We make service robots for hotels and sell them through dealers, who also repair them. Hotels ask for a robot that takes room-service orders from reception to the guest's door, unattended, day and night.

1. It carries two guests' orders on one trip, and each guest can open only their own. Each order is up to 7.5 kg and 240 x 150 x 400 mm (width, height, depth).
2. A litre of drink spilled in an order's space stays there.
3. It is at most 620 mm wide and 1,150 mm high, turns on the spot within an 800 mm circle, and weighs at most 100 kg empty.
4. It drives at up to 1.8 m/s on tile and carpet, takes ramps of 1 in 20, and crosses door and lift sills 8 mm high.
5. It runs 13 hours and recharges within 5 on our existing dock. The dock gives 18 A through two upward contacts, 42 mm apart across the centreline, 95 mm ahead of the robot's rearmost point and 30 mm above the floor.
6. At full speed it stops before it touches a person standing 2 m ahead. Stops follow IEC 60204-1. It never drives with an order's space open.
7. An open door withstands a 150 N knock at its free edge.
8. If the power fails, authorised staff can still get the goods out.
9. A dealer's technician changes the battery or a wheel drive at the hotel, without taking the upper body off.
10. It finds its own way and talks to lifts and reception over the hotel's Wi-Fi.
11. We expect to sell about 150 a year. It is a premium product: looks and uptime come before price, but large tooling must pay for itself.
12. We have a machine shop, sheet-metal work, printing and final assembly. Suppliers nearby do moulding, casting, forming, extrusion, gears, springs, rubber, plating, painting and circuit boards.

**Design reasoning**

**What corridor and lift ask for**

I estimate 87 kg empty, so 102 kg loaded, or 1,000 N. Rolling takes about 20 N (2 %), a 1 in 20 ramp 50 N, and braking at 1.5 m/s² takes 102 × 1.5 = 153 N. The other governing cases are the 8 mm sill and the 150 N knock on an open door.

**Layout**

| Choice | Taken | Rejected, and why |
|---|---|---|
| Wheels | Two driven wheels at mid-length, four castors | Driven wheels 100 mm from the tail of this 694 mm body sweep a circle of about 1,190 mm; 800 is allowed |
| Orders | Two compartments, one above the other, doors in front | Side by side, each 240 mm opening needs about 110 mm for hinge, latch and frame: 700 mm; 620 is allowed |
| Reduction, 20:1 | Two spur stages | One stage with a 17-tooth, module 1.5 pinion needs a 510 mm gear |
| Wheel mounting | Sprung | With rigid wheels, the front castors on the sill lift both tyres |

The battery lies low behind the axle, and the electronics lie above it. The cabinet stands on six pillars.

**Keeping the tyres on the floor**

With the castors trailing, their contacts lie 160 mm ahead of the axle and 230 mm behind it. Both of them on an 8 mm sill at the front raise the axle by 8 × 230/390 = 4.7 mm. Each drive therefore slides on two 12 mm posts, 10 mm down and 15 mm up. Two 100 N springs and the unit's own weight put about 265 N on each tyre. The castors sit on trailing arms, preloaded against a stop so that the body stays level on flat floors.

**Each axis: need against capacity**

- *Wheel.* A ramp takes 70 N, or 3.5 N m per wheel. Climbing the sill takes 265 × 0.039 = 10.4 N m for a moment. The motor gives 0.56 × 20 = 11.2 N m before losses; I rate the wheel at 10 N m, 20 peak. At 3,440 rpm, the 200 mm wheel runs at 1.8 m/s.
- *Gears.* Stages of 18:90 and 17:68. At peak, the slow teeth carry 20/0.051 = 392 N, or 392/(12 × 1.5 × 0.30) = 73 MPa, of about 200 for 42CrMo4. Flank pressure, which decides their life, is still to be worked out.
- *Bearings.* Tyre load, peak traction and gear force together put about 750 N on the outer 6004 bearing, whose static rating is about 5 kN. The layshaft's 608s carry under 300 N each.
- *Suspension.* Peak traction of 200 N acts 152 mm below the bushes' middle, and their centres are 52 mm apart: 200 × 152/52/2 + 50 = 342 N per bush. With the tyre's overhang it is about 380 N, of 510 allowed.
- *Latch.* The bolt works against an 8 N spring and a little friction from the gasket's 7 N. Its motor pulls 20 N.

**Stopping**

A safety scanner looks out of a slot round the nose, 191 mm above the floor. At full speed its field reaches 1.8 m. Stopping takes 0.08 × 1.8 + 1.8²/(2 × 1.5) = 1.2 m. The motors brake first, then spring-applied brakes close. The stop button, the bumper or a broken encoder wire closes the brakes and cuts the motor torque at once.

The brakes have 0.3 N m each: 2 × 0.3 × 20/0.1 = 120 N, or 140 N with rolling. The tail lifts at an estimated 200 N, or 160 N without the orders' weight; to be tested empty too. With 1 N m, the stop button at full speed would lock the wheels and pitch the body. Should the motors fail to brake at full speed, these brakes alone need 0.2 + 102 × 1.8²/(2 × 120) = 1.6 m, plus the time to notice, for which the field leaves 0.1 s; if that is too short, the field must grow: to be tested, downhill as well.

Down ramps, which are marked in its map, the controller is to keep to 1 m/s and brake at 1 m/s²; this function isn't in the model yet. That takes 0.08 × 1 + 1²/(2 × 1) = 0.58 m, and the scanner's field reaches 0.8 m at that speed.

The bumper has 15 mm of travel, enough from 0.1 m/s: down a 1 in 20 ramp it takes 1.5 + 3.5 + 7.3 = 12.3 mm. Above that, scanner and sonars must do the guarding. Each door's bolt contact and reed switch are in series, so the robot drives only with both doors shut and locked.

**Compartments and doors**

Each compartment is a formed tub with bonded front and roof. The mouth is 264 x 166 mm, the inside 443 mm deep, and the sill stands 34 mm above the floor, so that a spilled litre only just stays in when the robot brakes, sloshing aside.

The open door rests on rubber-faced lugs, about 23.5 mm from its pivot. A 150 N knock at 325 mm puts 75 × (325/23.5 − 1) = 960 N on each of two 6 mm pins, or 23 MPa over the 7 mm sleeve of its bush. Solid aluminium at the hinge edge spreads this into the 2 mm door pan.

**Materials and processes at 150 a year**

| Pieces | Material | Process, and what it asks |
|---|---|---|
| Base plate, deck, adapter plate, shelf, top tray | Aluminium 6061-T6 | Laser cut, drilled; flat |
| Walls, bulkhead, core case, door pans, battery door, fascia | Aluminium 5052-H32 | Laser cut, folded except the fascia; inner radius of one thickness |
| Drive hangers, castor arms and clevises, skin keepers | Steel S235 | Laser cut, folded |
| Gear cases and covers, hinge blocks, hinge stiles | 6061-T6 | Milled; bearing seats bored from the joint face |
| Gears and axle; layshaft; motor pinion | C45; 42CrMo4; 16MnCr5 | Turned, gears hobbed, seats and bores ground |
| Base skins | PC; rear band plated ABS | Vacuum formed, routed |
| Shells, dome, tubs, belly pan | ABS | Vacuum formed; 3° draft on tubs, 4° on the pan |
| Seam strips, ribs, bumper beam, display frame, panels | PA12 | Powder printed; curved backs cost nothing extra |
| Posts, rails | 6063-T6 slotted section | Sawn, drilled, tapped |
| Shell tabs, 1,200 a year | ABS | Injection moulded; small enough to repay a tool |

Injection tools for the large covers would not pay at this volume. Forming thins deep flanks more than crowns, so first pulls must be gauged.

Motors, brakes, encoders, wheels, castors, battery, scanners, computer, display and latches are bought.

**Supply and wiring**

The battery holds 25.6 × 72 = 1,843 Wh. Its leads and the bus plug in at the tail. The motor bridges stay connected to it, because it takes the braking current. Each drive's leads loop for the suspension's travel and leave through a split grommet to plugs behind the side skin. Power, network and stop wires rise on the rear rails to the dome, with a loop that lets the dome be lifted and unplugged. The aerials stand behind plastic skin.

**Building and mending**

Base plate, castors and walls come first, then drives, bumper, deck, electronics and battery. The cabinet frame, dome, shells, tubs and front follow; the belly pan and the magnet-held skins go on last.

All skins but the bumper's hang on pegs and magnets. For the battery, pull off the tail cover, turn the key, fold the door down and unplug two leads; rails on the door carry the pack out. For a drive, take off the side skin (on the left, the service panel first) and unplug its light, raise the wheel 11 mm and hold it there with a 6 mm pin, cut the light lead's tie on the drive's hanger, part two plug pairs, pull the grommet, and undo three nuts and four screws. The unit comes out sideways while the robot stands on its castors.

**Against the brief**

| Need | Verdict |
|---|---|
| Two orders, parcel size | Size met: 264 x 166 mm mouth, 443 mm deep. 7.5 kg met: 75 × 340/4/(449 × 4²/6) = 5 MPa in the shelf, yield about 275. Each door has its own latch; the software that opens it to its own guest only is still to be shown |
| One litre spilled | Level: 270 × 443 × 34 mm = 4.1 litres. Facing down a 1 in 20 ramp: 270 × 443 × (34 − 443 × 0.05/2) = 2.7 litres. In braking at 1.5 m/s²: 270 × 34²/(2 × 0.153) = 1.02 litres. An 11 mm sill would hold only about 0.3 litre on the ramp and 0.1 litre in braking. Sloshing comes on top of this 2% margin: to be tested, and it may ask for a still higher sill. The stick-on caps in the floor must seal: to be tested |
| Size, turning | Met: 554 mm over the side lasers, 1,091 mm high, 698 mm circle |
| Mass | 87 kg estimated; to be weighed |
| 1.8 m/s | Met by gearing at the battery's nominal voltage: 3,440 rpm needed, 3,500 rated at 24 V; on carpet and near the end of a charge, to be tested |
| Ramp | Climbing met: 3.5 N m per wheel, of 10. Downhill the controller is to brake at 1 m/s², 102 + 50 = 152 N, from at most 1 m/s. At 1.5 m/s² it would take 153 + 50 = 203 N, and the tail lifts at an estimated 200 N: to be tested |
| Sill | Suspension travel suffices: 4.7 of 10 mm down, 8 of 15 mm up. The front castors need about 188 N of 530 × 0.5 = 265 N grip on tile. From a standstill the drive tyres need a friction of 39.2/92 = 0.43 at the sill's edge. Their soft tread is bought with at least 0.5 on tile, as a harder one with about 0.4 would probably miss: to be tested. It may wear faster |
| 13 hours | Allows 142 W on average; to be tested |
| Recharge, dock | 72/18 = 4 hours, plus any taper. If the robot itself draws 3.6 A, it is 72/14.4 = 5 hours, so it may have to sleep on the dock; to be tested. Contact positions met: 42 mm apart, 95 mm from the tail, 30 mm high |
| Stop within 2 m, IEC 60204-1 | 1.2 m calculated; stop functions to be validated |
| No driving when open | Door loops provided; to be validated with the stops |
| Door knock | Pins hold: 960 × 4.5/21.2 = 204 MPa in hardened steel. So do the bushes: 23 MPa, of about 60 for acetal. Door pan estimated at 137 MPa, yield 190: to be tested, as is the front sheet, which the hinge screws pull outward |
| Goods without power | The front comes off with ten keyed screws, but the latch leads behind it let it forward only about 60 mm until they are unplugged: to be tested, with longer leads if no hand gets in |
| Service at the hotel | Met for battery and drives |
| Navigation, Wi-Fi | Equipment provided; to be tested |
| Cost | Not costed |

These weak spots stay open. Changing a core board means lifting the cabinet off: the core must be made to come out at the tail, or the buyer asked whether dealers can work so. The rear seam strips have a thin bond that needs a warm test, and a wider flange if it gives.

design.py (build123d, millimetres) builds the pieces and their assembly, and ends with product, the parts list, where each made piece names the folder of its shop programs. Its other words: bodies: what moves as one, the first standing still; joins: how the copies of a body hold; joints: a tree, each at 0 in the pose drawn; flexible: thin and springy; stops: copies that meet at the end of a range; couples: gears, screws, belts and cables; followers: pushed along until they touch; rolls: how it runs on the floor; springs: their two ends; order: each copy with the way it comes from, and how far; show: about six seconds of the product at work; along: threaded on before the wire is fixed; carries: the load of its use; yearly: how many are made in a year; spec: the ratings, loads, sizes and flows of such a product; drives: what moves each axis; tools: tool points with their payload; harnesses: wires and cables with their ends, holds and runs, cut to length; tolerances: datums, sizes and fits that matter, by piece. Part 1 of 5:

FILE: design.py
"""Hotel delivery robot: a differential-drive base, a cabinet with two compartments, and a dome. The nose points to -x."""
import math
from functools import cache

from build123d import *


X, Y, Z = Vector(1, 0, 0), Vector(0, 1, 0), Vector(0, 0, 1)
SIDES = LEFT, RIGHT = (-1, 1)
CUT, KEEP = Mode.SUBTRACT, Mode.INTERSECT
CLEAR = {3: 3.4, 4: 4.5, 5: 5.5, 6: 6.6, 8: 9}  # ISO 273 clearance holes
CLINCH = {3: (4.2, 6.3, 1.5), 4: (5.4, 7.9, 2), 5: (6.4, 8.7, 2), 6: (8.7, 11, 4)}  # shank, body, height
BOND = 0.15  # glue line
WASHER_T = 1.6


def both(*points):
    """Each point on the left and on the right."""
    return [(x, s * y, *rest) for s in SIDES for x, y, *rest in points]


def corners(x, y, at=(0, 0)):
    return [(at[0] + i * x, at[1] + j * y) for j in SIDES for i in SIDES]


def polar(radius, angle):
    return radius * math.cos(math.radians(angle)), radius * math.sin(math.radians(angle))


# ---- Plan and skins
END_R, NOSE_BACK, HALF_W = 345, 8, 250  # the tail is an arc about the turning centre, the nose the same arc set back
NOSE_R, TAIL_R = 165, 115  # corner radii
SKIN_T = 3
HULL_ROWS = ((10, 11), (180, 0), (415, 21))  # height, inset from the widest plan
SKIN_Z0, SKIN_Z1 = 45, 374.5
SEAM, SEAM_W = ((204, 45), (234, 180), (188, 380)), 9  # x, z on the bowed seams
SLOT_Z0, SLOT_Z1 = 180, 225  # scanner slot
RING_Z, RING_D, RING_BORE, RING_T, DISC_D, DISC_T = 200, 203, 168, 15, 180, 1.5
WELL_Y, WELL_D = 229, 205  # the light disc's recess in the side skin
RING_SCREWS, RING_TAP = both(polar(93, 40), polar(93, 105)), 11  # up, across: all lie above the tyre
LIGHT_BOARD_D, LIGHT_PLUG, LIGHT_HOLE = 198, 62, 22
BAND_Z, GAP = 331, 1.5  # lower edge of rear band and service panel
HATCH_X0, HATCH_X1 = 84, 110  # the service panel's slanted edge, top and bottom
BUMPER_OUT, BUMPER_SEAM_W, STRIP_STEP = 12, 16, 2.5  # the bumper's ends move into their wider seams
PAN_Z, PAN_H, PAN_INSET = 33, 20, 13
PAN_BACK, SLOT_FLOOR_OUT = 11, 2  # both noses stay clear of the pushed-in bumper
NOTCH_X, NOTCH_W = 308, 80
FORMED_OVER = 0.08  # the pan's floor thins less than its walls

# ---- Skin fixings
KEEPER_T, KEEPER_W, KEEPER_L, KEEPER_H, KEEPER_SCREWS, MAGNET_UP = 4, 24, 26, 36, both((-18, 6)), 16
PEG_W, PEG_T, PEG_L, PEG_UP, PEG_PLAY = 12, 4.5, 7, 29, 0.5  # beside each magnet a peg in the keeper's slot locates the skin and bears its weight
MAGNET_D, MAGNET_T = 15, 5  # about 40 N each
SIDE_KEEPER_Y, HIGH_KEEPER_X, LOW_KEEPER_X, HATCH_KEEPER_X = 208, 184, 218, 135
END_KEEPER_Y, NOSE_KEEPER_X, TAIL_KEEPER_X, FOOT_KEEPER_X = 70, -296, 304, 318

# ---- Chassis
BASE_Z, BASE_T, BASE_FRONT, BASE_INSET = 116, 8, -295, 12
FLOOR = BASE_Z + BASE_T
WALL_Y, WALL_T, WALL_X0, WALL_X1, FLANGE_Y, BOLT_Y = 114, 3, -190, 302, 84, 96
DECK_Z, DECK_T, DECK_X0, DECK_X1, DECK_Y = 305, 5, -318, 303, 140
BAY = DECK_Z + DECK_T
ADAPTER_Z, ADAPTER_T = 375, 5
WALL_BOLTS = both(*[(x, BOLT_Y) for x in (-160, -60, 120, 270)])
BAY_PILLARS, DECK_SCREWS = both(*[(x, BOLT_Y) for x in (-175, 55, 145)]), both((280, BOLT_Y))
BULKHEAD_SCREWS = [(-168, 155), (-168, 275)]  # x, z
PAN_PILLARS, FLOOR_PILLARS, ROOF_PILLARS = corners(120, 60), both((-275, 128), (-150, 205)), both((-235, 105), (-150, 128))
LONG_PILLAR, SHORT_PILLAR, LINING_T, LINING_X, LINING_Y = 80, 50, 3, -108, WALL_Y + 5
SLOT_FLOOR_INSET, GUARD_H = 10, 47  # the slot floor's turned-up ends stop 1 under the slot's roof
BATTERY_X0, BATTERY_X1, BATTERY_W, BATTERY_H = 34, 296, 208, 162
CHEEK_XS, CHEEK_Z, CHEEK_W, CHEEK_T = (150, 290), 200, 20, 6  # they keep the battery off the screw ends in the walls
RUNNER_Y, RUNNER_H, RUNNER_T, RUNNER_SCREWS = 60, 10, 10, (70, 185)
FLAP_X, FLAP_Z, FLAP_T, FLAP_PLAY, FLAP_HOLE = 294, 137, 2, 0.5, 7.2  # the battery door's pivot
FLAP_FACE = FLAP_X + FLAP_Z - FLOOR  # opened, it lies on the base plate
BATTERY_PAD_T = FLAP_FACE - FLAP_T - BATTERY_X1 + 1
RAMP_H, RAMP_ZS, RAMP_LEAD, RAMP_SCREWS = RUNNER_H - FLAP_T, (142, 300), 30, (190, 270)  # on the opened door they carry the runners on, past the lock
LOCK_Y, LOCK_Z, LOCK_D, LOCK_FLATS, LOCK_L = -10, 280, 16, 13.5, 16.2  # to the cam
SCANNER_X, SCANNER_D, SCANNER_H = -276, 94, 152  # it hangs head down, its beam 191 above the floor
SCANNER_SCREWS = corners(27, 30, (SCANNER_X + 8, 0))
PAD_X, PAD_Y, PAD_L, PAD_W, PAD_T, PAD_PITCH = 250, 21, 70, 26, 4, 44
PADS, PAD_SCREWS = both((PAD_X, PAD_Y)), corners(PAD_PITCH / 2, PAD_Y, (PAD_X, 0))
TERMINAL, LUG_T = (4.3, 8, 15), 1  # a brass sleeve, free in the cradle, takes the current from pad to lug: their screw clamps only metal
CRADLE_L, CRADLE_W, CRADLE_T, CRADLE_Z = 80, 88, 5, 34
CRADLE_SCREWS = corners(28, 52, (PAD_X, 0))

# ---- Castors on trailing arms, so that an edge helps to lift them; x from the castor's stem
CASTORS = both((-190, 150), (200, 155))
CASTOR_D, CASTOR_W, CASTOR_H, CASTOR_TRAIL, STEM_D, STEM_L, STEM_ROOM = 75, 25, 100, 30, 10, 15, 26
PIN_D, PIN_THREAD = 8, 11  # ISO 7379 shoulder screws
ARM_T, ARM_PIVOT, ARM_EYE, ARM_SPRING_X, ARM_END, ARM_PLAY = 3, (-50, 88), 9, 40, 56, 0.5
TETHER_SLOT = PIN_D + 4, PIN_D + 3 * ARM_PLAY  # wider than the arm's end play, so that the bushes take the side load
ARM_BUSH, ARM_TOP = (PIN_D, 10, 4, 15, 1), CASTOR_H + ARM_T  # bore, seat, length, flange, its thickness
CLEVIS_W, CLEVIS_XS, CLEVIS_HOLE, CLEVIS_SCREWS = 80, (-60, -34), PIN_D + 0.1, both((-47, 20))
ARM_Y = CLEVIS_W / 2 - ARM_T - ARM_PLAY - ARM_BUSH[4]
ARM_TIP = ARM_END - ARM_PIVOT[0], ARM_TOP - ARM_PIVOT[1]
ARM_SWING = math.degrees(math.asin((BASE_Z - ARM_PIVOT[1]) / math.hypot(*ARM_TIP)) - math.atan2(*ARM_TIP[::-1]))  # until its tip meets the base plate: 10 mm at the wheel
SLEEVE_D, SLEEVE_H, SLEEVE_FLANGE, SLEEVE_FOOT, SLEEVE_BORE, SLEEVE_PITCH, TETHER_L = 32, 38, 54, 5, 28, 42, 50
CASTOR_SPRING = dict(wire=3.6, outer=26, active_coils=6, free_length=56.5, fitted_length=TETHER_L - ARM_T)  # 240 N; at rest a castor carries 120 at most

# ---- Drive unit, as on the right; the left one is the same, turned half round
WHEEL_D, WHEEL_W, WHEEL_Y, HUB_Y1 = 200, 50, 197, 215  # the tyre clears gear case and skin by 4
FAST_MODULE, FAST_TEETH, SLOW_MODULE, SLOW_TEETH, BACKLASH = 1, (18, 90), 1.5, (17, 68), 0.08  # 20 : 1
AXLE_Z = WHEEL_D / 2
LAY_UP = SLOW_MODULE * sum(SLOW_TEETH) / 2
MOTOR_UP = LAY_UP + FAST_MODULE * sum(FAST_TEETH) / 2
SPLIT_Y, COVER_T, CASE_T, CAVITY, BOSS_D, BOSS_T = 133, 14, 35, 25, 52, 10  # from the joint of case and cover
CASE_HALF, CASE_SHOULDER, CASE_TOP = 58, 100, 151
AXLE_BEARING, LAY_BEARING, SEAL = (20, 42, 12), (8, 22, 7), (25, 35, 7)  # 6004, 608, DIN 3760
HUB_RING, END_FLOAT = (20, 25, 12.5), 0.3  # the wheel is clamped on the hardened ring that the seal runs on; the axle floats between its bearings, the layshaft with its bearings between their seats
HUB_Y0 = SPLIT_Y + CAVITY + AXLE_BEARING[2] + HUB_RING[2]
HUB_BORE, LAY_SEAT, PRESS, M5_FIT = 17, 12, 0.02, 0.012  # ISO 286 m5 under the axle's gear and outer bearing
LAY_JOURNAL, LAY_BEARING_ZS = LAY_BEARING[0] + 0.004, (END_FLOAT - LAY_BEARING[2], CAVITY)  # ISO 286 k5: both bearings are pressed on, up to the shoulders
FAST_GEAR_AT, FAST_GEAR_W, SLOW_GEAR_AT, SLOW_GEAR_W = 2, 8, 11, 12
KEYS = {"pinion": (2, 8, 1.2), "lay": (4, 8, 2.5), "gear": (6, 12, 3.5), "wheel": (5, 25, 3)}  # DIN 6885: width, length, depth in the shaft
KEY_AT = {"pinion": 6, "lay": 5.5, "gear": 18, "wheel": 64, "brake": -89}
CASE_SCREWS, CASE_DOWELS = both((-47, 47), (38, 51), (108, 42)), [(-36, 52), (94, -47)]  # up, across
MOTOR_W, MOTOR_L, MOTOR_PILOT, MOTOR_SHAFT, MOTOR_FLANGE = 60, 70, 50, 8, 6  # 60 frame servo flange
MOTOR_SCREWS = [polar(35, 45 + 90 * k) for k in range(4)]
BRAKE_D, BRAKE_L, BRAKE_HUB, BRAKE_SCREWS = 56, 29, 13, [polar(24, 120 * k) for k in range(3)]
ENCODER_D, ENCODER_L, ENCODER_SCREWS = 30, 15, both((0, 19))
GUIDE_X, GUIDE_Y, GUIDE_D, GUIDE_HOLE, LUG_UP, LUG_H, LUG_X = 74, 148, 12, 6.2, 12, 80, 88
BUSH = (GUIDE_D, 19, 28)
DROOP, BUMP, BUFFER_D, BUFFER_T = 10, 15, 20, 8
CLIP_AT, CLIP_T, CLIP_GROOVE = 3, 1, (11.5, 1.1)  # DIN 471; a clip's inner face lies that far from the post's end
SPRING_SEAT, GUIDE_FLANGE = (15, 28, 2.5), 3
GUIDE_Z0, GUIDE_Z1, HANGER_T = AXLE_Z + LUG_UP - DROOP - BUFFER_T - CLIP_AT, 295, 3
LUG_TOP = AXLE_Z + LUG_UP + LUG_H
SPRING_Z = LUG_TOP + SPRING_SEAT[2]
SERVICE_PIN, SERVICE_HOLE, SERVICE_LIFT = (94, 47), 6.1, 11  # up, across: a 6 mm pin through gearbox and hanger holds the wheel raised
HANGER_STUDS, HANGER_SCREWS = [(x, 281) for x in (-42, 0, 42)], corners(112, 10, (0, 152))  # x, z
DRIVE_SPRING = dict(wire=2.5, outer=28, active_coils=11, free_length=140, fitted_length=GUIDE_Z1 - CLIP_AT - GUIDE_FLANGE - SPRING_Z)  # 100 N; each tyre bears 265

# ---- Bumper and sonars
BUMPER_TRAVEL, BEAM_W, BEAM_H = 15, 220, 34  # from 0.1 m/s down a 1 in 20 ramp: 1.5 to switch, 3.5 until the brakes close, 7.3 to stop; at higher speeds scanner and sonars guard
BEAM_X = BASE_FRONT - BUMPER_TRAVEL
PIN_Y, PIN_Z, PIN_L, SLIDE_L, SLIDE_W, SLIDE_H, SLIDE_PITCH = 78, 132, 100, 72, 40, 16, 26  # long guides, which a blow on the lower edge does not wedge
SLIDE_LAND, SKEW_W = 6, 12  # the pin runs in two short lands; the front one is a slot, so that a blow on one corner skews the bumper and cannot jam it
BUMPER_SPRING = dict(wire=1.1, outer=15, active_coils=5, free_length=38, fitted_length=PIN_L - SLIDE_L)  # 9 N
SWITCH_Y, SWITCH_SCREWS = 44, both((37, 8))
SONAR_R, SONAR_ANGLE, SONAR_Z, SONAR_D, SONAR_PITCH, SONAR_SCREWS = 322, 10, 105, 16, 24, both((0, 23))

# ---- Electronics
BOARD_T, BOARD_LIFT, BOARD_EDGE = 1.6, 8, 5
CORE_X0, CORE_X1, CORE_Y, CORE_T, CORE_LIP, CORE_H = -148, 235, 85, 1.5, 22, 62
CORE_SCREWS, LID_SCREWS, LID_SCREW_Z = both((-28, 70), (145, 70)), (-100, 200), 14
DRIVE_BOARD, DRIVE_BOARDS_AT = (104, 76), both((-92, 41))
POWER_BOARD, POWER_BOARD_AT = (150, 150), (60, 0)
FUSE_XS, FUSE_END, FUSE_SCREW_Y = (3, POWER_BOARD[0] / 2), -168, -133  # this arm of the power board brings the fuses and the cabinet's plug out to the left skin
COMPUTER, COMPUTER_AT = (72, 100), (192, 25)  # Pico-ITX
FAN_W, FAN_T, FAN_X, SINK_TOP = 35, 10, -6, 26  # it is bought with its fan cooler, which breathes through the core's vents and open end
SONAR_BOARD, SONAR_BOARD_AT, SONAR_BOARD_HOLES = (56, 110), (-222, 0), both((0, 49))
CABINET_BOARD, CABINET_BOARD_AT = (90, 120), (100, 0)
AERIALS = both((-268, 105))
SERVICE_AT, SERVICE_SOCKET, SERVICE_SCREWS = (160, -174), (18, 34, 18), [(-13, 0), (13, 0)]  # behind the service panel
SERVICE_HOLES = [(SERVICE_AT[0] + x, SERVICE_AT[1]) for x, _ in SERVICE_SCREWS]
RISER_AT, LINK_AT, LASER_LEAD, LATCH_LEAD, CHARGE_LEAD = (256, -118), (264, 5), (128, 198), (-185, -198), (126, 133)
CABLE_HOLE, WIDE_HOLE = 26, 44  # each takes a snap bush
CABLE_HOLES = {"base": [(-166, 0), CHARGE_LEAD], "deck": [(-166, 0), *both((-205, 116))], "adapter": [RISER_AT, LINK_AT], "tray": [RISER_AT, (RISER_AT[0], LINK_AT[1]), *both(LASER_LEAD), LATCH_LEAD]}
WIDE_HOLES = [(261, -50)]  # in the deck, for the battery
ENTRY_AT, ENTRY_HOLE, ENTRY_LIP = (-116, 250), 40, 2  # x, z: a drive's leads leave the motor bay through a split grommet in the wall
ENTRY_BORES = {"motor": (8, 7.5), "feedback": (-8, 4.5)}  # x from its middle, diameter
PAIR_Y, PAIR_Z, PAIR_ROOM = 156, 290, (-138, 172)  # their plugs hang behind the side skin, over a notch in the slot's roof
TIES = {  # plate, x, y, the way the bundle runs
    **{f"keel{k}": ("base", 190 - 103 * k, 0, X) for k in range(4)}, "front sonars": ("base", -240, 0, X), "switches": ("base", -220, 0, X), "charge": ("base", 140, 45, Y),
    **{f"scanner{k}": ("deck", x, -124, X) for k, x in enumerate((-40, -125))}, **{f"net{k}": ("deck", 195 - 103 * k, 126, X) for k in range(4)},
    "riser end": ("tray", 185, -75, X), **{f"link{k}": ("tray", 165 - 115 * k, 75, X) for k in range(3)}, "display": ("tray", -60, -30, X),
    "left laser": ("tray", 128, -130, Y), "right laser": ("tray", 128, 130, Y), "latches": ("tray", 0, -95, X), "latches end": ("tray", -130, -140, X), "light": ("hanger", 0, 152, Y),
}
TIE_HOLE, TIE_PITCH, MOUNT_W, MOUNT_H = 5.5, 12, 13, 4.5

# ---- Cabinet
CAB_INSET, CAB_FRONT = 15, -256
CAB_Z0, TRAY_Z, TRAY_T = ADAPTER_Z + ADAPTER_T, 865, 4
RIM_Z, RIM_H, RIM_T = 863, 12, 3
SHELL_Z0, SHELL_Z1 = CAB_Z0 + 0.3, RIM_Z - 0.5
LASER_X, LASER_Z, HOOD_D, HOOD_OUT, COLLAR_D, COLLAR_BOSS, COLLAR_H = 79, 722, 48, 42, 92, 70, 28
LASER_DEPTH, LASER_SCREWS = 34, [polar(30, 45), polar(30, 225)]
LEDGE_Z, LEDGE_T, BROW_Z, BROW_T, LEDGE_ROUND, TREAD_T = 596, 20, 833, 30, 10, 1
# Frame and compartments
SPINE_X, SPINE_WEB, SPINE_SPACER = 312, 2, (5.3, 10, 3)  # the section that takes both shells' edges at the tail
SECTION, POST_XS, POST_Y = 20, (-233, 238), 180
POSTS = both(*[(x, POST_Y) for x in POST_XS])
POST_SCREWS = [*POSTS, (SPINE_X, 0)]
SIDE_RAIL_ZS, CROSS_RAIL_ZS, RAIL_HOLES = (443, 602, 826), (465, 623, 781), (-110, 160)
RAIL_X0, RAIL_X1 = POST_XS[0] + SECTION / 2, POST_XS[1] - SECTION / 2
TIER, SHELF_T = 236, 4
TIERS = (CAB_Z0, CAB_Z0 + TIER)  # the compartments' floors
SHELF_SCREWS = corners(190, POST_Y)
FASCIA_T, FASCIA_Y, JAMB_Y = 3, 186, 189  # on the hinges' side it covers the whole post
FASCIA_X = POST_XS[0] - SECTION / 2 - FASCIA_T
MOUTH_W, MOUTH_H, MOUTH_R, GASKET_W, GASKET_T = 264, 166, 12, 4, 4
GASKET_GAP = 3  # open-cell polyurethane foam, 4 kPa at this 25 % squeeze: 7 N on the bolt
LINER_BACK, LINER_Y, LINER_H, LINER_DRAFT, LINER_SCREWS = 208, 138, 227, 3, corners(150, 60, (-20, 0))
LINER_X, LINER_SHEET, SEAL_WASHER = FASCIA_X + FASCIA_T + GASKET_GAP, 2, (4.1, 9, 1)  # a bonded front and roof close each tub; behind the 34 mm sill a litre stays in when the robot brakes
ACCESS_D, CAP_D, CAP_T = 16, 24, 0.5  # capped holes in the liner lead to the screws of cabinet, shells and dome
LEDGE_SCREW_Y, LEDGE_GRIP = 60, 15
DOOR_UP, DOOR_H, DOOR_T, DOOR_SHEET, DOOR_SWING = 26, 188, 16, 2, 150
PIVOT_X, PIVOT_Y, PIVOT_D = FASCIA_X - GASKET_GAP - DOOR_T / 2, 156, 6
HINGE_W, HINGE_H, HINGE_UPS, HINGE_SCREWS, STOP_LUG = 11, 32, (16, 134), (5, 15), (19, 28)  # the open door lies on the lug's buffer, that far from its pivot
DOOR_BUSH, DOOR_BUFFER_T = (PIVOT_D, 8, 8, 12, 1), 2
DOOR_HEEL, PAN_HEEL, DOOR_END = 8, -4, -325  # from the pivot
STILE_NOTCH, STILE_STEP, STILE_END, STILE_FLANGE, DOOR_LIFT = -10, -30, -52, 4, 9
STILE_STUDS = [(-43, DOOR_H / 2 + s * 78) for s in SIDES]  # they keep the stop's moment from peeling the stile off the pan
LATCH_Y, LATCH_UP, LATCH_DEPTH, LATCH_STROKE, LATCH_SCREWS, REED_UP = -159, 100, 20, 7, (21, 42), 40
HOOK_UP, HOOK_WEDGE = 1.5, (1.5, 4)  # the falling bolt slides down this wedge and draws the door onto its gasket
DOOR_MAGNET = 10, 3  # the reed lets go before the door is 8 ajar; up to 15 the hook holds the bolt's contact open
DOOR_MAGNET_UP = REED_UP - 9  # its pole faces one blade of the reed, so that its flux runs along both
GRIP_Y, GRIP_W, GRIP_H = -132, 24, 80

# ---- Dome, from its lower edge
DOME_Z, DOME_H, DOME_INSET = TRAY_Z + TRAY_T, 222, 16
DOME_R = ((END_R - DOME_INSET) ** 2 + DOME_H**2) / (2 * DOME_H)
FACET_X, SILL_UP, FACET_L, FACET_TILT, PEAK_TILT = -283, 25, 198, 46, 72  # the display's recess
SCREEN_AT, SCREEN, DISPLAY, DISPLAY_T, FRAME_T = 92, (108, 172), (126, 190), 20, 10
DISPLAY_SCREWS = corners(40, 102)
PANEL_X, PANEL, PANEL_R, PANEL_LIP, PANEL_PROUD = 252, (72, 116), 12, 4, 2  # operator panel, seen from above
PANEL_TILT, PANEL_SUNK, PANEL_T = 45, 18, 3
STOP_AT, SPEAKER_AT, BUTTONS_AT, BUTTON_D = (-6, 0), (-6, 36), [(28, y) for y in (-30, 0, 30)], 16  # down the slope, across
DOME_SCREWS, FOOT_SCREWS, FOOT_T = corners(25, 122), corners(80, 212), 5  # the dome is undone from the upper compartment


# ======== Helpers
def facing(point, way, across=None):
    """A place whose z points that way."""
    return Location(Plane(origin=point, x_dir=across, z_dir=way))


def block(xs, ys, zs, mode=Mode.ADD):
    with Locations((sum(xs) / 2, sum(ys) / 2, sum(zs) / 2)):
        Box(*(abs(b - a) for a, b in (xs, ys, zs)), mode=mode)


def rods(d, points, start, end, axis=Z, mode=Mode.ADD):
    """Cylinders along an axis; the points give the two other coordinates."""
    k = list(axis).index(1)
    with Locations(*[facing((*p[:k], (start + end) / 2, *p[k:]), axis) for p in points]):
        Cylinder(d / 2, abs(end - start), mode=mode)


def holes(d, points, start, end, axis=Z):
    rods(d, points, start, end, axis, CUT)


def sunk_holes(d, points, z, way=Z):
    with Locations(*[facing((*p, z), way) for p in points]):
        CounterSinkHole(CLEAR[d] / 2, 1.125 * d, counter_sink_angle=90)  # ISO 10642


def panel(xs, ys, radius=0):
    with BuildSketch() as face:
        with Locations((sum(xs) / 2, sum(ys) / 2)):
            Rectangle(abs(xs[1] - xs[0]), abs(ys[1] - ys[0]))
        if radius:
            fillet(face.vertices(), radius)
    return face.sketch


def span(size, middle=0):
    return middle - size / 2, middle + size / 2


def turned(profile):
    """A closed outline of (radius, z), revolved about z."""
    with BuildPart() as body:
        with BuildSketch(Plane.XZ):
            with BuildLine():
                Polyline(*profile, close=True)
            make_face()
        revolve(axis=Axis.Z)
    return body.part


def stepped(steps, start=0, lead=0.5):
    """The outline of a shaft from its steps (diameter, z where it ends), with a lead-in on each shoulder."""
    outline, radii = [], [0, *(d / 2 for d, _ in steps), 0]
    for k, (d, end) in enumerate(steps):
        r = d / 2
        outline += [(r - lead, start), (r, start + lead)] if r - radii[k] > lead else [(r, start)]
        outline += [(r, end - lead), (r - lead, end)] if r - radii[k + 2] > lead else [(r, end)]
        start = end
    return outline


def shaft(steps, start=0, bore=0, lead=0.5):
    r, end = bore / 2, steps[-1][1]
    inside = [(r + lead, end), (r, end - lead), (r, start + lead), (r + lead, start)] if bore else [(0, end), (0, start)]
    return stepped(steps, start, lead) + inside


def folded(points, t):
    """The section of a sheet bent square at each point of its outer face, with an inner radius of one thickness."""
    p = [Vector(q) for q in points]
    ways = [(b - a).normalized() for a, b in zip(p, p[1:])]
    inward = [Z.cross(w) * math.copysign(t, ways[0].cross(ways[1]).Z) for w in ways]
    inner = [p[0] + inward[0], *(q + a + b for q, a, b in zip(p[1:], inward, inward[1:])), p[-1] + inward[-1]]
    with BuildSketch() as section:
        with BuildLine():
            Polyline(*p, *inner[::-1], close=True)
        make_face()
        for bends, radius in ((inner[1:-1], t), (p[1:-1], 2 * t)):
            fillet([v for v in section.vertices() if any((Vector(v) - q).length < 0.01 for q in bends)], radius)
    return section.sketch


def prism(sketch, start, end, axis=Z, mode=Mode.ADD):
    """Extrudes a sketch along an axis; it is drawn in the two other coordinates."""
    plane = (Plane.YZ, Plane.XZ, Plane.XY)[list(axis).index(1)]
    extrude(Pos(axis * start) * (plane * sketch), abs(end - start), dir=axis * math.copysign(1, end - start), mode=mode)


def cable_ways(plate, t, z=0):
    """A plate's openings for cables, and a pair of holes for each tie."""
    if plate in CABLE_HOLES:
        holes(CABLE_HOLE, CABLE_HOLES[plate], 0, t)
    if ties := [(x + s * way.Y * TIE_PITCH / 2, y + s * way.X * TIE_PITCH / 2) for on, x, y, way in TIES.values() if on == plate for s in SIDES]:
        holes(TIE_HOLE, ties, z, z + t)


def board_holes(size, at=(0, 0)):
    return corners(size[0] / 2 - BOARD_EDGE, size[1] / 2 - BOARD_EDGE, at)


def seen_from_above(places):
    return [(p.position.X, p.position.Y) for p in places]


def keeper_holes(keepers):
    return seen_from_above(k * Pos(p) for k in keepers for p in KEEPER_SCREWS)


O = [(0, 0)]
CORE_STANDOFFS = [p for size, at in ((DRIVE_BOARD, DRIVE_BOARDS_AT[0]), (DRIVE_BOARD, DRIVE_BOARDS_AT[1]), (POWER_BOARD, POWER_BOARD_AT), (COMPUTER, COMPUTER_AT)) for p in board_holes(size, at)]
FUSE_SCREWS = [(x - s * BOARD_EDGE, FUSE_SCREW_Y) for x, s in zip(FUSE_XS, SIDES)]
FUSE_PILLARS = [(POWER_BOARD_AT[0] + x, y) for x, y in FUSE_SCREWS]
SLEEVES, SLEEVE_SCREWS, CLEVIS_HOLES = [[(x + u, y + v) for x, y in CASTORS for u, v in points] for points in ([(ARM_SPRING_X, 0)], both((ARM_SPRING_X, SLEEVE_PITCH / 2)), CLEVIS_SCREWS)]
SLIDE_X = BEAM_X + PIN_L - SLIDE_L / 2
SLIDE_SCREWS = both(*[(SLIDE_X, y) for y in span(SLIDE_PITCH, PIN_Y)])
SWITCH_HOLES = [(BEAM_X + x, s * SWITCH_Y + y) for s in SIDES for x, y in SWITCH_SCREWS]
SONARS = [Pos(x, 0, SONAR_Z) * Rot(0, 0, turn + s * SONAR_ANGLE) * Pos(SONAR_R, 0, 0) for x, turn in ((NOSE_BACK - BUMPER_OUT, 180), (0, 0)) for s in SIDES]
SONAR_HOLES = seen_from_above([place * Pos(p) for place in SONARS for p in SONAR_SCREWS])
LOW_KEEPERS = [facing((x, s * SIDE_KEEPER_Y, FLOOR), Z, Y * s) for s in SIDES for x in span(2 * LOW_KEEPER_X)]
FOOT_KEEPER = [facing((FOOT_KEEPER_X, 0, BASE_Z), -Z, X)]
HIGH_KEEPERS = [
    *[facing((x, s * SIDE_KEEPER_Y, ADAPTER_Z), -Z, Y * s) for s in SIDES for x in span(2 * HIGH_KEEPER_X)],
    *[facing((x, y, ADAPTER_Z), -Z, way) for x, way in ((NOSE_KEEPER_X, -X), (TAIL_KEEPER_X, X)) for y in span(2 * END_KEEPER_Y)],
    facing((HATCH_KEEPER_X, -SIDE_KEEPER_Y, ADAPTER_Z), -Z, -Y),
]
DECK_KEEPERS = [facing((NOSE_KEEPER_X, y, DECK_Z), -Z, -X) for y in span(2 * END_KEEPER_Y)]
FACET = Pos(FACET_X, 0, SILL_UP) * Rot(0, -FACET_TILT, 0) * Pos(SCREEN_AT, 0, 0)  # the screen's middle, on the dome
PANEL_FACE = Pos(0, 0, DOME_H - DOME_R) * Rot(0, PANEL_TILT, 0) * Pos(0, 0, DOME_R - PANEL_SUNK)


# ======== The base's skins
@cache
def plan(inset=0, back=NOSE_BACK):
    """The outline that base, cabinet and dome share."""
    with BuildSketch() as outline:
        Rectangle(3 * END_R, 2 * (HALF_W - inset))
        for x in (0, back):
            with Locations(Location((x, 0), 90)):
                Circle(END_R - inset, mode=KEEP)
        fillet(outline.vertices().group_by(Axis.X)[0], NOSE_R - inset)
        fillet(outline.vertices().group_by(Axis.X)[-1], TAIL_R - inset)
    return outline.sketch


@cache
def hull(depth=0):
    """The base's bulging body, that far under its outer face."""
    with BuildPart() as body:
        loft([Pos(0, 0, z) * plan(inset + depth) for z, inset in HULL_ROWS])
    return body.part


@cache
def side_hull(depth=0):
    """The body with the light discs' recesses."""
    r, deep = WELL_D / 2 + depth, 30
    with BuildPart() as body:
        add(hull(depth))
        with Locations(*[facing((0, s * (WELL_Y - depth), RING_Z), Y * s, -X) for s in SIDES]):
            add(turned([(0, 0), (r, 0), (r + deep * math.tan(math.radians(3)), deep), (0, deep)]), mode=CUT)
        rims = [e for f in body.faces().filter_by(GeomType.CONE) for e in f.edges() if e.geom_type != GeomType.LINE]
        fillet([e for e in rims if e.geom_type != GeomType.CIRCLE], 5 - depth)
        fillet([e for f in body.faces().filter_by(GeomType.CONE) for e in f.edges().filter_by(GeomType.CIRCLE)], 2 + depth)
    return body.part


def between_seams(grow):
    """Seen from the side: what lies between the front and the rear seam."""
    with BuildSketch() as side:
        with BuildLine():
            front, rear = [ThreePointArc(*[(s * (x + grow), z) for x, z in SEAM]) for s in SIDES]
            Line(rear @ 0, front @ 0)
            Line(rear @ 1, front @ 1)
        make_face()
    return side.sketch


def hatch_corner(grow=0):
    with BuildSketch() as corner:
        Polygon((HATCH_X1 - grow, BAND_Z - grow), (END_R, BAND_Z - grow), (END_R, CAB_Z0), (HATCH_X0 - grow, CAB_Z0), align=None)
        fillet(corner.vertices().group_by(Axis.Y)[0].sort_by(Axis.X)[0], 20)
    return corner.sketch


def side_view(side):
    with BuildSketch() as view:
        add(between_seams(-SEAM_W / 2))
        add(panel(span(2 * END_R), (SKIN_Z1, CAB_Z0)), mode=CUT)
        add(panel((-END_R, 6 - WELL_D / 2), (SLOT_Z0, SLOT_Z1), 6.5), mode=CUT)
        if side == LEFT:
            add(hatch_corner(GAP), mode=CUT)
    return view.sketch


def side_skin(side):
    with BuildPart() as skin:
        add(side_hull())
        add(side_hull(SKIN_T), mode=CUT)
        prism(side_view(side), 0, side * END_R, Y, KEEP)
        holes(CLEAR[3], [(x, RING_Z + up) for up, x in RING_SCREWS], 0, side * END_R, Y)
        holes(LIGHT_HOLE, [(0, RING_Z + LIGHT_PLUG)], 0, side * END_R, Y)  # the light board's socket
    return skin.part


def make_left_skin():
    return side_skin(LEFT)


def make_right_skin():
    return side_skin(RIGHT)


def end_skin(way, zs, proud=0, sonars=(), seam=SEAM_W):
    """A skin that wraps nose or tail from seam to seam."""
    with BuildSketch() as view:
        add(panel((0, way * 2 * END_R), zs))
        add(between_seams(seam - SEAM_W / 2), mode=CUT)
    with BuildPart() as skin:
        with Locations((way * proud, 0, 0)):
            add(hull())
            add(hull(SKIN_T), mode=CUT)
        prism(view.sketch, -END_R, END_R, Y, KEEP)
        for place in sonars:
            with Locations(place):
                holes(SONAR_D + 2, [(y, 0) for y in span(SONAR_PITCH)], 0, 40, X)
    return skin.part


def make_nose_skin():
    return end_skin(-1, (SLOT_Z1, SKIN_Z1))


def make_bumper_skin():
    return end_skin(-1, (SKIN_Z0, SLOT_Z0), BUMPER_OUT, SONARS[:2], BUMPER_SEAM_W)


def make_tail_skin():
    return end_skin(1, (SKIN_Z0, BAND_Z - GAP), 0, SONARS[2:])


def make_rear_band():
    return end_skin(1, (BAND_Z, SKIN_Z1))


@cache
def magnet_boss():
    with BuildPart() as boss:
        block((-PEG_L, 0), span(PEG_W), span(PEG_T, PEG_UP))
        chamfer(boss.edges().group_by(Axis.X)[0], 1.2)
        block((0, 60), span(PEG_W), (MAGNET_UP, PEG_UP + PEG_T / 2))
        rods(MAGNET_D + 4, [(0, MAGNET_UP)], 0, 60, X)
        holes(MAGNET_D + 0.2, [(0, MAGNET_UP)], 0, MAGNET_T, X)
    return boss.part


def magnet_bosses(keepers):
    """A boss from each keeper outward, with the magnet's pocket and the peg."""
    with Locations(*keepers):
        add(magnet_boss())


def make_service_panel():
    with BuildSketch() as view:
        add(hatch_corner())
        add(between_seams(-SEAM_W / 2), mode=KEEP)
        add(panel((0, END_R), (0, SKIN_Z1)), mode=KEEP)
    with BuildPart() as hatch:
        prism(view.sketch, -SIDE_KEEPER_Y, -END_R, Y)
        add(hull(SKIN_T - 0.5), mode=CUT)
        magnet_bosses(HIGH_KEEPERS[-1:])
        add(hull(), mode=KEEP)
    return hatch.part


def seam_strip(side, way, zs, keepers, seam=SEAM_W):
    """The black bead in a seam, on a flange that is bonded behind the side skin and carries its magnets. In the bumper's seam the flange steps back instead, and the bumper's end slides over it."""

    def bow(inner, over=0):
        with BuildSketch() as view:
            add(between_seams(seam - SEAM_W / 2 - 0.5 + over))
            add(between_seams(inner), mode=CUT)
            add(panel((0, way * END_R), zs), mode=KEEP)
        return view.sketch

    def bead():
        with BuildPart() as raised:
            prism(bow(0.5 - SEAM_W / 2), side * SIDE_KEEPER_Y, side * END_R, Y)
            add(hull(1.2), mode=KEEP)
        return raised.part

    def step():
        with BuildPart() as relief:
            prism(bow(-SEAM_W / 2, 2), side * SIDE_KEEPER_Y, side * END_R, Y)
            add(hull(SKIN_T + STRIP_STEP), mode=CUT)
        return relief.part

    def bosses():
        with BuildPart() as studs:
            magnet_bosses(keepers)
            add(hull(SKIN_T + 1), mode=KEEP)
        return studs.part

    stepped = seam > SEAM_W
    with BuildPart() as strip:
        prism(bow(-24), side * SIDE_KEEPER_Y, side * END_R, Y)
        add(hull(SKIN_T + BOND), mode=KEEP)
        if not stepped:
            add(bead())
        add(hull(SKIN_T + 2.5 + STRIP_STEP * stepped), mode=CUT)
        add(bosses())
        if stepped:
            add(step(), mode=CUT)
    return strip.part


STRIP_LOW, STRIP_HIGH = (PAN_Z + PAN_H + 1, FLOOR + SHORT_PILLAR - 1), (SLOT_Z1 + 1, SKIN_Z1 - 0.5)


def make_left_lower_strip():
    return seam_strip(LEFT, -1, STRIP_LOW, [LOW_KEEPERS[0]], BUMPER_SEAM_W)


def make_left_upper_strip():
    return seam_strip(LEFT, -1, STRIP_HIGH, [HIGH_KEEPERS[0]])


def make_left_rear_strip():
    return seam_strip(LEFT, 1, (STRIP_LOW[0], STRIP_HIGH[1]), [LOW_KEEPERS[1], HIGH_KEEPERS[1]])


def make_right_lower_strip():
    return seam_strip(RIGHT, -1, STRIP_LOW, [LOW_KEEPERS[2]], BUMPER_SEAM_W)


def make_right_upper_strip():
    return seam_strip(RIGHT, -1, STRIP_HIGH, [HIGH_KEEPERS[2]])


def make_right_rear_strip():
    return seam_strip(RIGHT, 1, (STRIP_LOW[0], STRIP_HIGH[1]), [LOW_KEEPERS[3], HIGH_KEEPERS[3]])


def make_nose_rib():
    with BuildPart() as rib:
        block((-END_R, NOSE_KEEPER_X), span(170), span(26, ADAPTER_Z - MAGNET_UP))
        for y in span(2 * END_KEEPER_Y):
            block((-END_R, NOSE_KEEPER_X), span(KEEPER_W, y), (DECK_Z - KEEPER_H, ADAPTER_Z - MAGNET_UP))
        add(hull(2 * SKIN_T), mode=CUT)
        magnet_bosses(HIGH_KEEPERS[4:6] + DECK_KEEPERS)
        add(hull(SKIN_T + BOND), mode=KEEP)
    return rib.part


def make_tail_frame():  # ties tail skin and rear band together
    with BuildPart() as frame:
        block((TAIL_KEEPER_X, END_R), span(170), (BAND_Z - 18, ADAPTER_Z - 3))
        block((TAIL_KEEPER_X, END_R), span(2 * KEEPER_W), (BASE_Z - KEEPER_H, BAND_Z))
        add(hull(2 * SKIN_T), mode=CUT)
        magnet_bosses(HIGH_KEEPERS[6:8] + FOOT_KEEPER)
        add(hull(SKIN_T + BOND), mode=KEEP)
    return frame.part


def make_skin_keeper():
    with BuildPart() as keeper:
        prism(folded([(-KEEPER_L, 0), (0, 0), (0, KEEPER_H)], KEEPER_T), *span(KEEPER_W), Y)
        holes(4, KEEPER_SCREWS, 0, KEEPER_T)
        block((-KEEPER_T, 0), span(PEG_W + PEG_PLAY), span(PEG_T + PEG_PLAY, PEG_UP), CUT)
    return keeper.part


def pan_body(depth, height):
    lean = math.tan(math.radians(4))
    with BuildPart() as body:
        loft([Pos(0, 0, z) * plan(PAN_INSET + depth + (PAN_H - z) * lean, PAN_BACK) for z in (depth, height)], ruled=True)
        fillet(body.edges().group_by(Axis.Z)[0], 6 - depth)
    return body.part


def pan_openings():
    sweep_d, back = 2 * CASTOR_TRAIL + CASTOR_D + 7, 4  # a swivelling tyre clears by 3; a castor moves back as it lifts
    with BuildSketch() as openings:
        with Locations(*[(x + back / 2, y) for x, y in CASTORS]):
            SlotOverall(sweep_d + back, sweep_d)
        add(panel(span(CRADLE_L + 4, PAD_X), span(CRADLE_W + 4), 4.5))
    return openings.sketch


def wheel_bays():
    """They run out through the pan's rim, so that a drive unit comes out sideways while the robot stands on its castors."""
    with BuildSketch() as bays:
        for s in SIDES:
            add(panel(span(2 * CASE_HALF + 8), (s * WALL_Y, s * WHEEL_Y), 6))
            add(panel(span(WHEEL_D - 22), (s * (WHEEL_Y - WHEEL_W / 2 - 3), s * HALF_W), 6))
    return bays.sketch


def finger_notch():  # a hand gets behind the tail cover's edge here
    return panel((NOTCH_X, END_R), span(NOTCH_W), 8)


def make_belly_pan():
    with BuildPart() as pan:
        add(pan_body(0, PAN_H))
        add(pan_body(SKIN_T, PAN_H + 1), mode=CUT)
        prism(pan_openings(), 0, PAN_H, mode=CUT)
        prism(wheel_bays(), 0, PAN_H, mode=CUT)
        prism(finger_notch(), 0, PAN_H, mode=CUT)
        holes(CLEAR[4], PAN_PILLARS, 0, SKIN_T)
    return pan.part


def slot_lining(outline, scanner, pillars):
    with BuildPart() as lining:
        prism(outline, 0, LINING_T)
        block((LINING_X, END_R), span(2 * END_R), (0, LINING_T), CUT)
        block((WALL_X0 - 1, 0), span(2 * LINING_Y), (0, LINING_T), CUT)
        prism(scanner, 0, LINING_T, mode=CUT)
        holes(CLEAR[4], pillars, 0, LINING_T)
    return lining.part


def scanner_plan(grow=0, body=True):
    with BuildSketch() as outline:
        Circle(SCANNER_D / 2 + grow)
        if body:
            add(panel((-30 - grow, 58 + grow), span(102 + 2 * grow), 10))
    return outline.sketch


def make_slot_floor():
    """Its two ends are turned up behind the scanner's field, and shut the slot off from the drive wheels."""
    bend_x, edge_y = LINING_X - 2 * LINING_T, HALF_W - SLOT_FLOOR_INSET
    with BuildPart() as floor:
        add(slot_lining(Pos(-SLOT_FLOOR_OUT, 0) * plan(SLOT_FLOOR_INSET), Pos(SCANNER_X, 0) * scanner_plan(2, False), FLOOR_PILLARS))
        block((bend_x, 0), span(2 * END_R), (0, LINING_T), CUT)
        for s in SIDES:
            prism(folded([(bend_x - LINING_T, 0), (LINING_X, 0), (LINING_X, GUARD_H)], LINING_T), s * LINING_Y, s * edge_y, Y)
            block((bend_x, 0), (s * WELL_Y, s * END_R), (3 * LINING_T, GUARD_H), CUT)  # the last beam passes here
    return floor.part


def make_slot_roof():
    return slot_lining(plan(4.5) - panel((PAIR_ROOM[0], 0), span(2 * PAIR_ROOM[1]), 6), Pos(SCANNER_X, 0) * scanner_plan(1), ROOF_PILLARS)

def make_light_ring():
    with BuildPart() as ring:
        rods(RING_D, O, 0, RING_T)
        holes(RING_BORE, O, 0, RING_T)
        holes(3, RING_SCREWS, 0, RING_TAP)
    return ring.part


def make_disc_cover():
    with BuildPart() as cover:
        rods(DISC_D, O, 0, DISC_T)
    return cover.part


# ======== Chassis
def make_base_plate():
    with BuildPart() as plate:
        prism(plan(BASE_INSET), 0, BASE_T)
        block((-END_R, BASE_FRONT), span(2 * END_R), (0, BASE_T), CUT)
        for s in SIDES:
            prism(panel(span(WHEEL_D + 10), (s * (WALL_Y - 0.5), s * END_R), 6), 0, BASE_T, mode=CUT)
        holes(STEM_ROOM, CASTORS, 0, BASE_T)
        holes(SLEEVE_BORE, SLEEVES, 0, BASE_T)
        holes(CLEAR[6], WALL_BOLTS, 0, BASE_T)
        holes(CLEAR[4], both(*[(x, RUNNER_Y) for x in RUNNER_SCREWS]), 0, BASE_T)
        holes(5, SLIDE_SCREWS + SLEEVE_SCREWS + CLEVIS_HOLES, 0, BASE_T)
        holes(4, PAN_PILLARS + FLOOR_PILLARS + CRADLE_SCREWS, 0, BASE_T)
        holes(3, SWITCH_HOLES + SONAR_HOLES[4:], 0, BASE_T)
        sunk_holes(4, keeper_holes(LOW_KEEPERS), 0, -Z)
        sunk_holes(4, keeper_holes(FOOT_KEEPER), BASE_T)
        cable_ways("base", BASE_T)
    return plate.part


MOTOR_WINDOW = span(MOTOR_W + 10), (AXLE_Z + MOTOR_UP - MOTOR_W / 2 - DROOP - 4, AXLE_Z + MOTOR_UP + MOTOR_W / 2 + BUMP + 4)
WALL_TIE_X, WALL_TIE_ZS = 138, (160, 235)


def chassis_wall(side):
    web = side * (WALL_Y - WALL_T), side * WALL_Y
    with BuildPart() as wall:
        prism(folded([(side * y, z) for y, z in ((FLANGE_Y, FLOOR), (WALL_Y, FLOOR), (WALL_Y, DECK_Z), (FLANGE_Y, DECK_Z))], WALL_T), WALL_X0, WALL_X1, X)
        block((FLAP_X - 3, END_R), span(2 * END_R), (0, FLOOR + 8), CUT)  # the battery door swings here
        prism(panel(*MOTOR_WINDOW, 5), *web, Y, CUT)
        holes(6, HANGER_STUDS, *web, Y)
        holes(CLINCH[6][0], HANGER_SCREWS, *web, Y)
        holes(CLEAR[5], BULKHEAD_SCREWS, *web, Y)
        holes(ENTRY_HOLE, [ENTRY_AT], *web, Y)
        holes(CLINCH[4][0], [(FLAP_X, FLAP_Z)], *web, Y)
        if side == RIGHT:
            holes(TIE_HOLE, [(x, z) for x in span(TIE_PITCH, WALL_TIE_X) for z in WALL_TIE_ZS], *web, Y)
        holes(CLINCH[6][0], WALL_BOLTS, FLOOR, FLOOR + WALL_T)
        holes(CLINCH[6][0], BAY_PILLARS + DECK_SCREWS, DECK_Z - WALL_T, DECK_Z)
    return wall.part


def make_left_wall():
    return chassis_wall(LEFT)


def make_right_wall():
    return chassis_wall(RIGHT)


BULKHEAD_TIES = {"sonars low": (0, 185), "sonars high": (0, 255)}  # y, z


def make_bulkhead():
    y, back = WALL_Y - WALL_T, WALL_X0 + 34
    with BuildPart() as bulkhead:
        prism(folded([(back, -y), (WALL_X0, -y), (WALL_X0, y), (back, y)], WALL_T), FLOOR + 18, DECK_Z - 10)
        holes(CLINCH[5][0], BULKHEAD_SCREWS, -y, y, Y)
        holes(TIE_HOLE, [(u, z) for v, z in BULKHEAD_TIES.values() for u in span(TIE_PITCH, v)], WALL_X0, WALL_X0 + WALL_T, X)
    return bulkhead.part


SONAR_PILLARS = [(SONAR_BOARD_AT[0] + x, y) for x, y in SONAR_BOARD_HOLES]


def make_deck():
    with BuildPart() as deck:
        block((DECK_X0, DECK_X1), span(2 * DECK_Y), (0, DECK_T))
        prism(plan(22), 0, DECK_T, mode=KEEP)
        holes(CLEAR[6], BAY_PILLARS + DECK_SCREWS, 0, DECK_T)
        holes(CLEAR[5], SCANNER_SCREWS, 0, DECK_T)
        holes(4, CORE_SCREWS + ROOF_PILLARS, 0, DECK_T)
        holes(3, SONAR_PILLARS + FUSE_PILLARS, 0, DECK_T)
        sunk_holes(4, keeper_holes(DECK_KEEPERS), DECK_T)
        block((FLAP_FACE - LOCK_L - 5, FLAP_FACE - LOCK_L + 0.2), span(44, LOCK_Y), (0, DECK_T), CUT)  # takes the lock's cam
        holes(WIDE_HOLE, WIDE_HOLES, 0, DECK_T)
        cable_ways("deck", DECK_T)
    return deck.part


def make_battery_runner():
    with BuildPart() as runner:
        with BuildSketch(Plane.XZ):
            stop, end = BATTERY_X0 - 12, FLAP_X - 4
            Polygon((stop, 0), (end, 0), (end, RUNNER_H - 3), (end - 12, RUNNER_H), (BATTERY_X0, RUNNER_H), (BATTERY_X0, RUNNER_H + 14), (stop, RUNNER_H + 14), align=None)
        extrude(amount=RUNNER_T / 2, both=True)
        holes(4, [(x, 0) for x in RUNNER_SCREWS], 0, RUNNER_H)
    return runner.part


def make_door_runner():
    (start, end), lead = RAMP_ZS, RAMP_H / math.tan(math.radians(RAMP_LEAD))
    with BuildPart() as runner:
        with BuildSketch(Plane.XZ):
            Polygon((start, 0), (end, 0), (end - lead, RAMP_H), (start + lead, RAMP_H), align=None)
        extrude(amount=RUNNER_T / 2, both=True)
        holes(4, [(x, 0) for x in RAMP_SCREWS], 0, RAMP_H)
    return runner.part


def make_battery_cheek():
    with BuildPart() as cheek:
        prism(panel(span(CHEEK_W), span(CHEEK_XS[1] - CHEEK_XS[0]), 4), 0, CHEEK_T)
    return cheek.part


def lock_hole():
    """Two flats keep the barrel from turning with its key."""
    with BuildSketch() as hole:
        Circle(LOCK_D / 2 + 0.15)
        Rectangle(LOCK_FLATS + 0.3, 2 * LOCK_D, mode=KEEP)
    return hole.sketch


RAMP_HOLES = [(y, z) for y in span(2 * RUNNER_Y) for z in RAMP_SCREWS]


def make_battery_door():
    y, ear = WALL_Y + FLAP_PLAY + FLAP_T, FLAP_X - 8
    with BuildPart() as door:
        prism(folded([(ear, -y), (FLAP_FACE, -y), (FLAP_FACE, y), (ear, y)], FLAP_T), FLAP_Z, DECK_Z - 2)
        for s in SIDES:
            rods(14, [(FLAP_X, FLAP_Z)], s * (y - FLAP_T), s * y, Y)
        holes(FLAP_HOLE, [(FLAP_X, FLAP_Z)], -y, y, Y)
        holes(CLEAR[4], RAMP_HOLES, FLAP_X, END_R, X)
        prism(Pos(LOCK_Y, LOCK_Z) * lock_hole(), FLAP_X, END_R, X, CUT)
        for k in range(-2, 3):
            prism(panel(span(6, 22 * k), (175, 250), 2.5), FLAP_X, END_R, X, CUT)  # vents
    return door.part


PIVOT_BORE, PIVOT_L = 4.2, 2 + FLAP_T + 2 * FLAP_PLAY
PIVOT_BUSH = shaft([(12, 2), (FLAP_HOLE - 0.2, PIVOT_L)], bore=PIVOT_BORE, lead=0.3)


def make_pivot_bush():
    return turned(PIVOT_BUSH)


def make_battery_pad():
    with BuildPart() as pad:
        prism(panel(span(24), span(96), 3), 0, BATTERY_PAD_T)
    return pad.part


def make_charge_cradle():
    h, inner = BASE_Z - CRADLE_Z, CRADLE_W - 8
    with BuildPart() as cradle:
        block(span(CRADLE_L), span(CRADLE_W), (0, h))
        block(span(CRADLE_L), span(CRADLE_W + 30), (h - CRADLE_T, h))
        prism(panel(span(inner), (CRADLE_T, h + 10), 3), *span(CRADLE_L), X, CUT)
        block(span(CRADLE_L), span(3), (0, 22))  # keeps the two poles apart
        holes(CLEAR[4], [(x - PAD_X, y) for x, y in PAD_SCREWS + CRADLE_SCREWS], 0, h)
        holes(TERMINAL[1] + 0.6, both((0, PAD_Y)), 0, CRADLE_T)
    return cradle.part


def make_charge_pad():
    with BuildPart() as pad:
        prism(panel(span(PAD_L), span(PAD_W), 6), 0, PAD_T)
        sunk_holes(4, O + [(x, 0) for x in span(PAD_PITCH)], PAD_T)
    return pad.part


def channel(half, top, xs):
    """A folded channel, open downward, whose cheeks reach below the arm's pivot."""
    low = ARM_PIVOT[1] - ARM_EYE
    prism(folded([(-half, low), (-half, top), (half, top), (half, low)], ARM_T), *xs, X)
    prism(panel(xs, (low, 2 * top), 6), -half, half, Y, KEEP)


def make_castor_clevis():
    with BuildPart() as clevis:
        channel(CLEVIS_W / 2, BASE_Z, CLEVIS_XS)
        holes(CLEVIS_HOLE, [ARM_PIVOT], *span(CLEVIS_W), Y)
        holes(CLEAR[5], CLEVIS_SCREWS, ARM_TOP, BASE_Z)
    return clevis.part


def make_castor_arm():
    with BuildPart() as arm:
        channel(ARM_Y, ARM_TOP, (ARM_PIVOT[0] - ARM_EYE, ARM_END))
        holes(ARM_BUSH[1], [ARM_PIVOT], -ARM_Y, ARM_Y, Y)
        holes(STEM_D + 0.5, O, CASTOR_H, ARM_TOP)
        with BuildSketch(Plane.XY.offset(CASTOR_H)):  # the tether's head, under this slot, holds the spring's preload
            with Locations((ARM_SPRING_X + 1.3, 0)):
                SlotOverall(*TETHER_SLOT)
        extrude(amount=ARM_T, mode=CUT)
    return arm.part


SLEEVE_DEPTH = CASTOR_H + TETHER_L - FLOOR
CASTOR_SLEEVE = stepped([(SLEEVE_FLANGE, SLEEVE_FOOT), (SLEEVE_D, SLEEVE_H)]) + [(3, SLEEVE_H), (3, SLEEVE_DEPTH), (SLEEVE_BORE / 2, SLEEVE_DEPTH), (SLEEVE_BORE / 2, 0.5), (SLEEVE_BORE / 2 + 0.5, 0)]


def make_castor_sleeve():
    with BuildPart() as sleeve:
        add(turned(CASTOR_SLEEVE))
        holes(CLEAR[5], both((0, SLEEVE_PITCH / 2)), 0, SLEEVE_FOOT)
    return sleeve.part


def coil(spring):
    with BuildPart() as tube:
        rods(spring["outer"], O, 0, spring["fitted_length"])
        holes(spring["outer"] - 2 * spring["wire"], O, 0, spring["fitted_length"])
    return tube.part


def make_castor_spring():
    return coil(CASTOR_SPRING)


def make_bumper_spring():
    return coil(BUMPER_SPRING)


def make_bumper_beam():
    with BuildPart() as beam:
        with Locations((-BUMPER_OUT, 0, 0)):
            add(hull(SKIN_T + BOND))
        block((-2 * END_R, BEAM_X), span(BEAM_W), (BASE_Z, BASE_Z + BEAM_H), KEEP)
        for y in (-48, 0, 48):
            prism(panel((BEAM_X - 26, BEAM_X - 4), span(44, y), 4), BASE_Z + 12, BASE_Z + BEAM_H, mode=CUT)
        holes(7, [(y, PIN_Z) for y in span(2 * PIN_Y)], BEAM_X - 13, BEAM_X, X)
        holes(4, SONAR_HOLES[:4], BASE_Z, BASE_Z + 9.5)
    return beam.part


def guide_window():
    return panel(span(SLIDE_L - 2 * SLIDE_LAND), span(SKEW_W + 2), 3.5)


def make_bumper_guide():
    with BuildPart() as guide:
        block(span(SLIDE_L), span(SLIDE_W), (0, SLIDE_H))
        holes(PIN_D + 0.2, [(0, PIN_Z - FLOOR)], *span(SLIDE_L), X)
        with BuildSketch(Plane.YZ.offset(-SLIDE_L / 2)):
            with Locations((0, PIN_Z - FLOOR)):
                SlotOverall(SKEW_W, PIN_D + 0.2)
        extrude(amount=2 * SLIDE_LAND, mode=CUT)
        prism(guide_window(), 0, SLIDE_H, mode=CUT)
        holes(CLEAR[5], both((0, SLIDE_PITCH / 2)), 0, SLIDE_H)
    return guide.part


def make_core_tray():
    with BuildPart() as tray:
        prism(folded([(-CORE_Y, CORE_LIP), (-CORE_Y, 0), (CORE_Y, 0), (CORE_Y, CORE_LIP)], CORE_T), CORE_X0, CORE_X1, X)
        for s in SIDES:  # for the power board's arm and the charging plug
            block([POWER_BOARD_AT[0] + x + 4 * way for x, way in zip(FUSE_XS, SIDES)], (s * (CORE_Y - 4), s * CORE_Y), (0, CORE_LIP), CUT)
        holes(CLINCH[3][0], CORE_STANDOFFS, 0, CORE_T)
        holes(CLEAR[4], CORE_SCREWS, 0, CORE_T)
        holes(CLINCH[3][0], [(x, LID_SCREW_Z) for x in LID_SCREWS], -CORE_Y, CORE_Y, Y)
    return tray.part


def make_core_lid():
    y = CORE_Y + CORE_T
    with BuildPart() as lid:
        prism(folded([(-y, 6), (-y, CORE_H), (y, CORE_H), (y, 6)], CORE_T), CORE_X0, CORE_X1, X)
        prism(panel(span(POWER_BOARD[0] + 10, POWER_BOARD_AT[0]), (-10, CORE_H - 11), 6), -y, y, Y, CUT)  # the cables leave here
        holes(CLEAR[3], [(x, LID_SCREW_Z) for x in LID_SCREWS], -y, y, Y)
        for x in LID_SCREWS:
            for k in range(-2, 3):
                prism(panel(span(5, x + 11 * k), (CORE_LIP + 4, CORE_H - 11), 2), -y, y, Y, CUT)  # vents
    return lid.part


def board(size, mounts=None):
    with BuildPart() as bare:
        prism(panel(span(size[0]), span(size[1]), 3), 0, BOARD_T)
        holes(3.2, mounts or board_holes(size), 0, BOARD_T)
    return bare.part


def make_drive_board():
    return board(DRIVE_BOARD)


def make_power_board():
    with BuildPart() as bare:
        with BuildSketch() as outline:
            Rectangle(*POWER_BOARD)
            add(panel(FUSE_XS, (FUSE_END, 0)))
            fillet(outline.vertices(), 3)
        extrude(amount=BOARD_T)
        holes(3.2, board_holes(POWER_BOARD) + FUSE_SCREWS, 0, BOARD_T)
    return bare.part


def make_sonar_board():
    return board(SONAR_BOARD, SONAR_BOARD_HOLES)


def make_cabinet_board():
    return board(CABINET_BOARD)


def make_light_board():
    with BuildPart() as bare:
        rods(LIGHT_BOARD_D, O, 0, BOARD_T)
        holes(3.2, RING_SCREWS, 0, BOARD_T)
    return bare.part


# ======== Drive unit. Case, cover, gears and shafts: z along the axle from the case's joint, x up.
LAY, MOTOR = [(LAY_UP, 0)], [(MOTOR_UP, 0)]
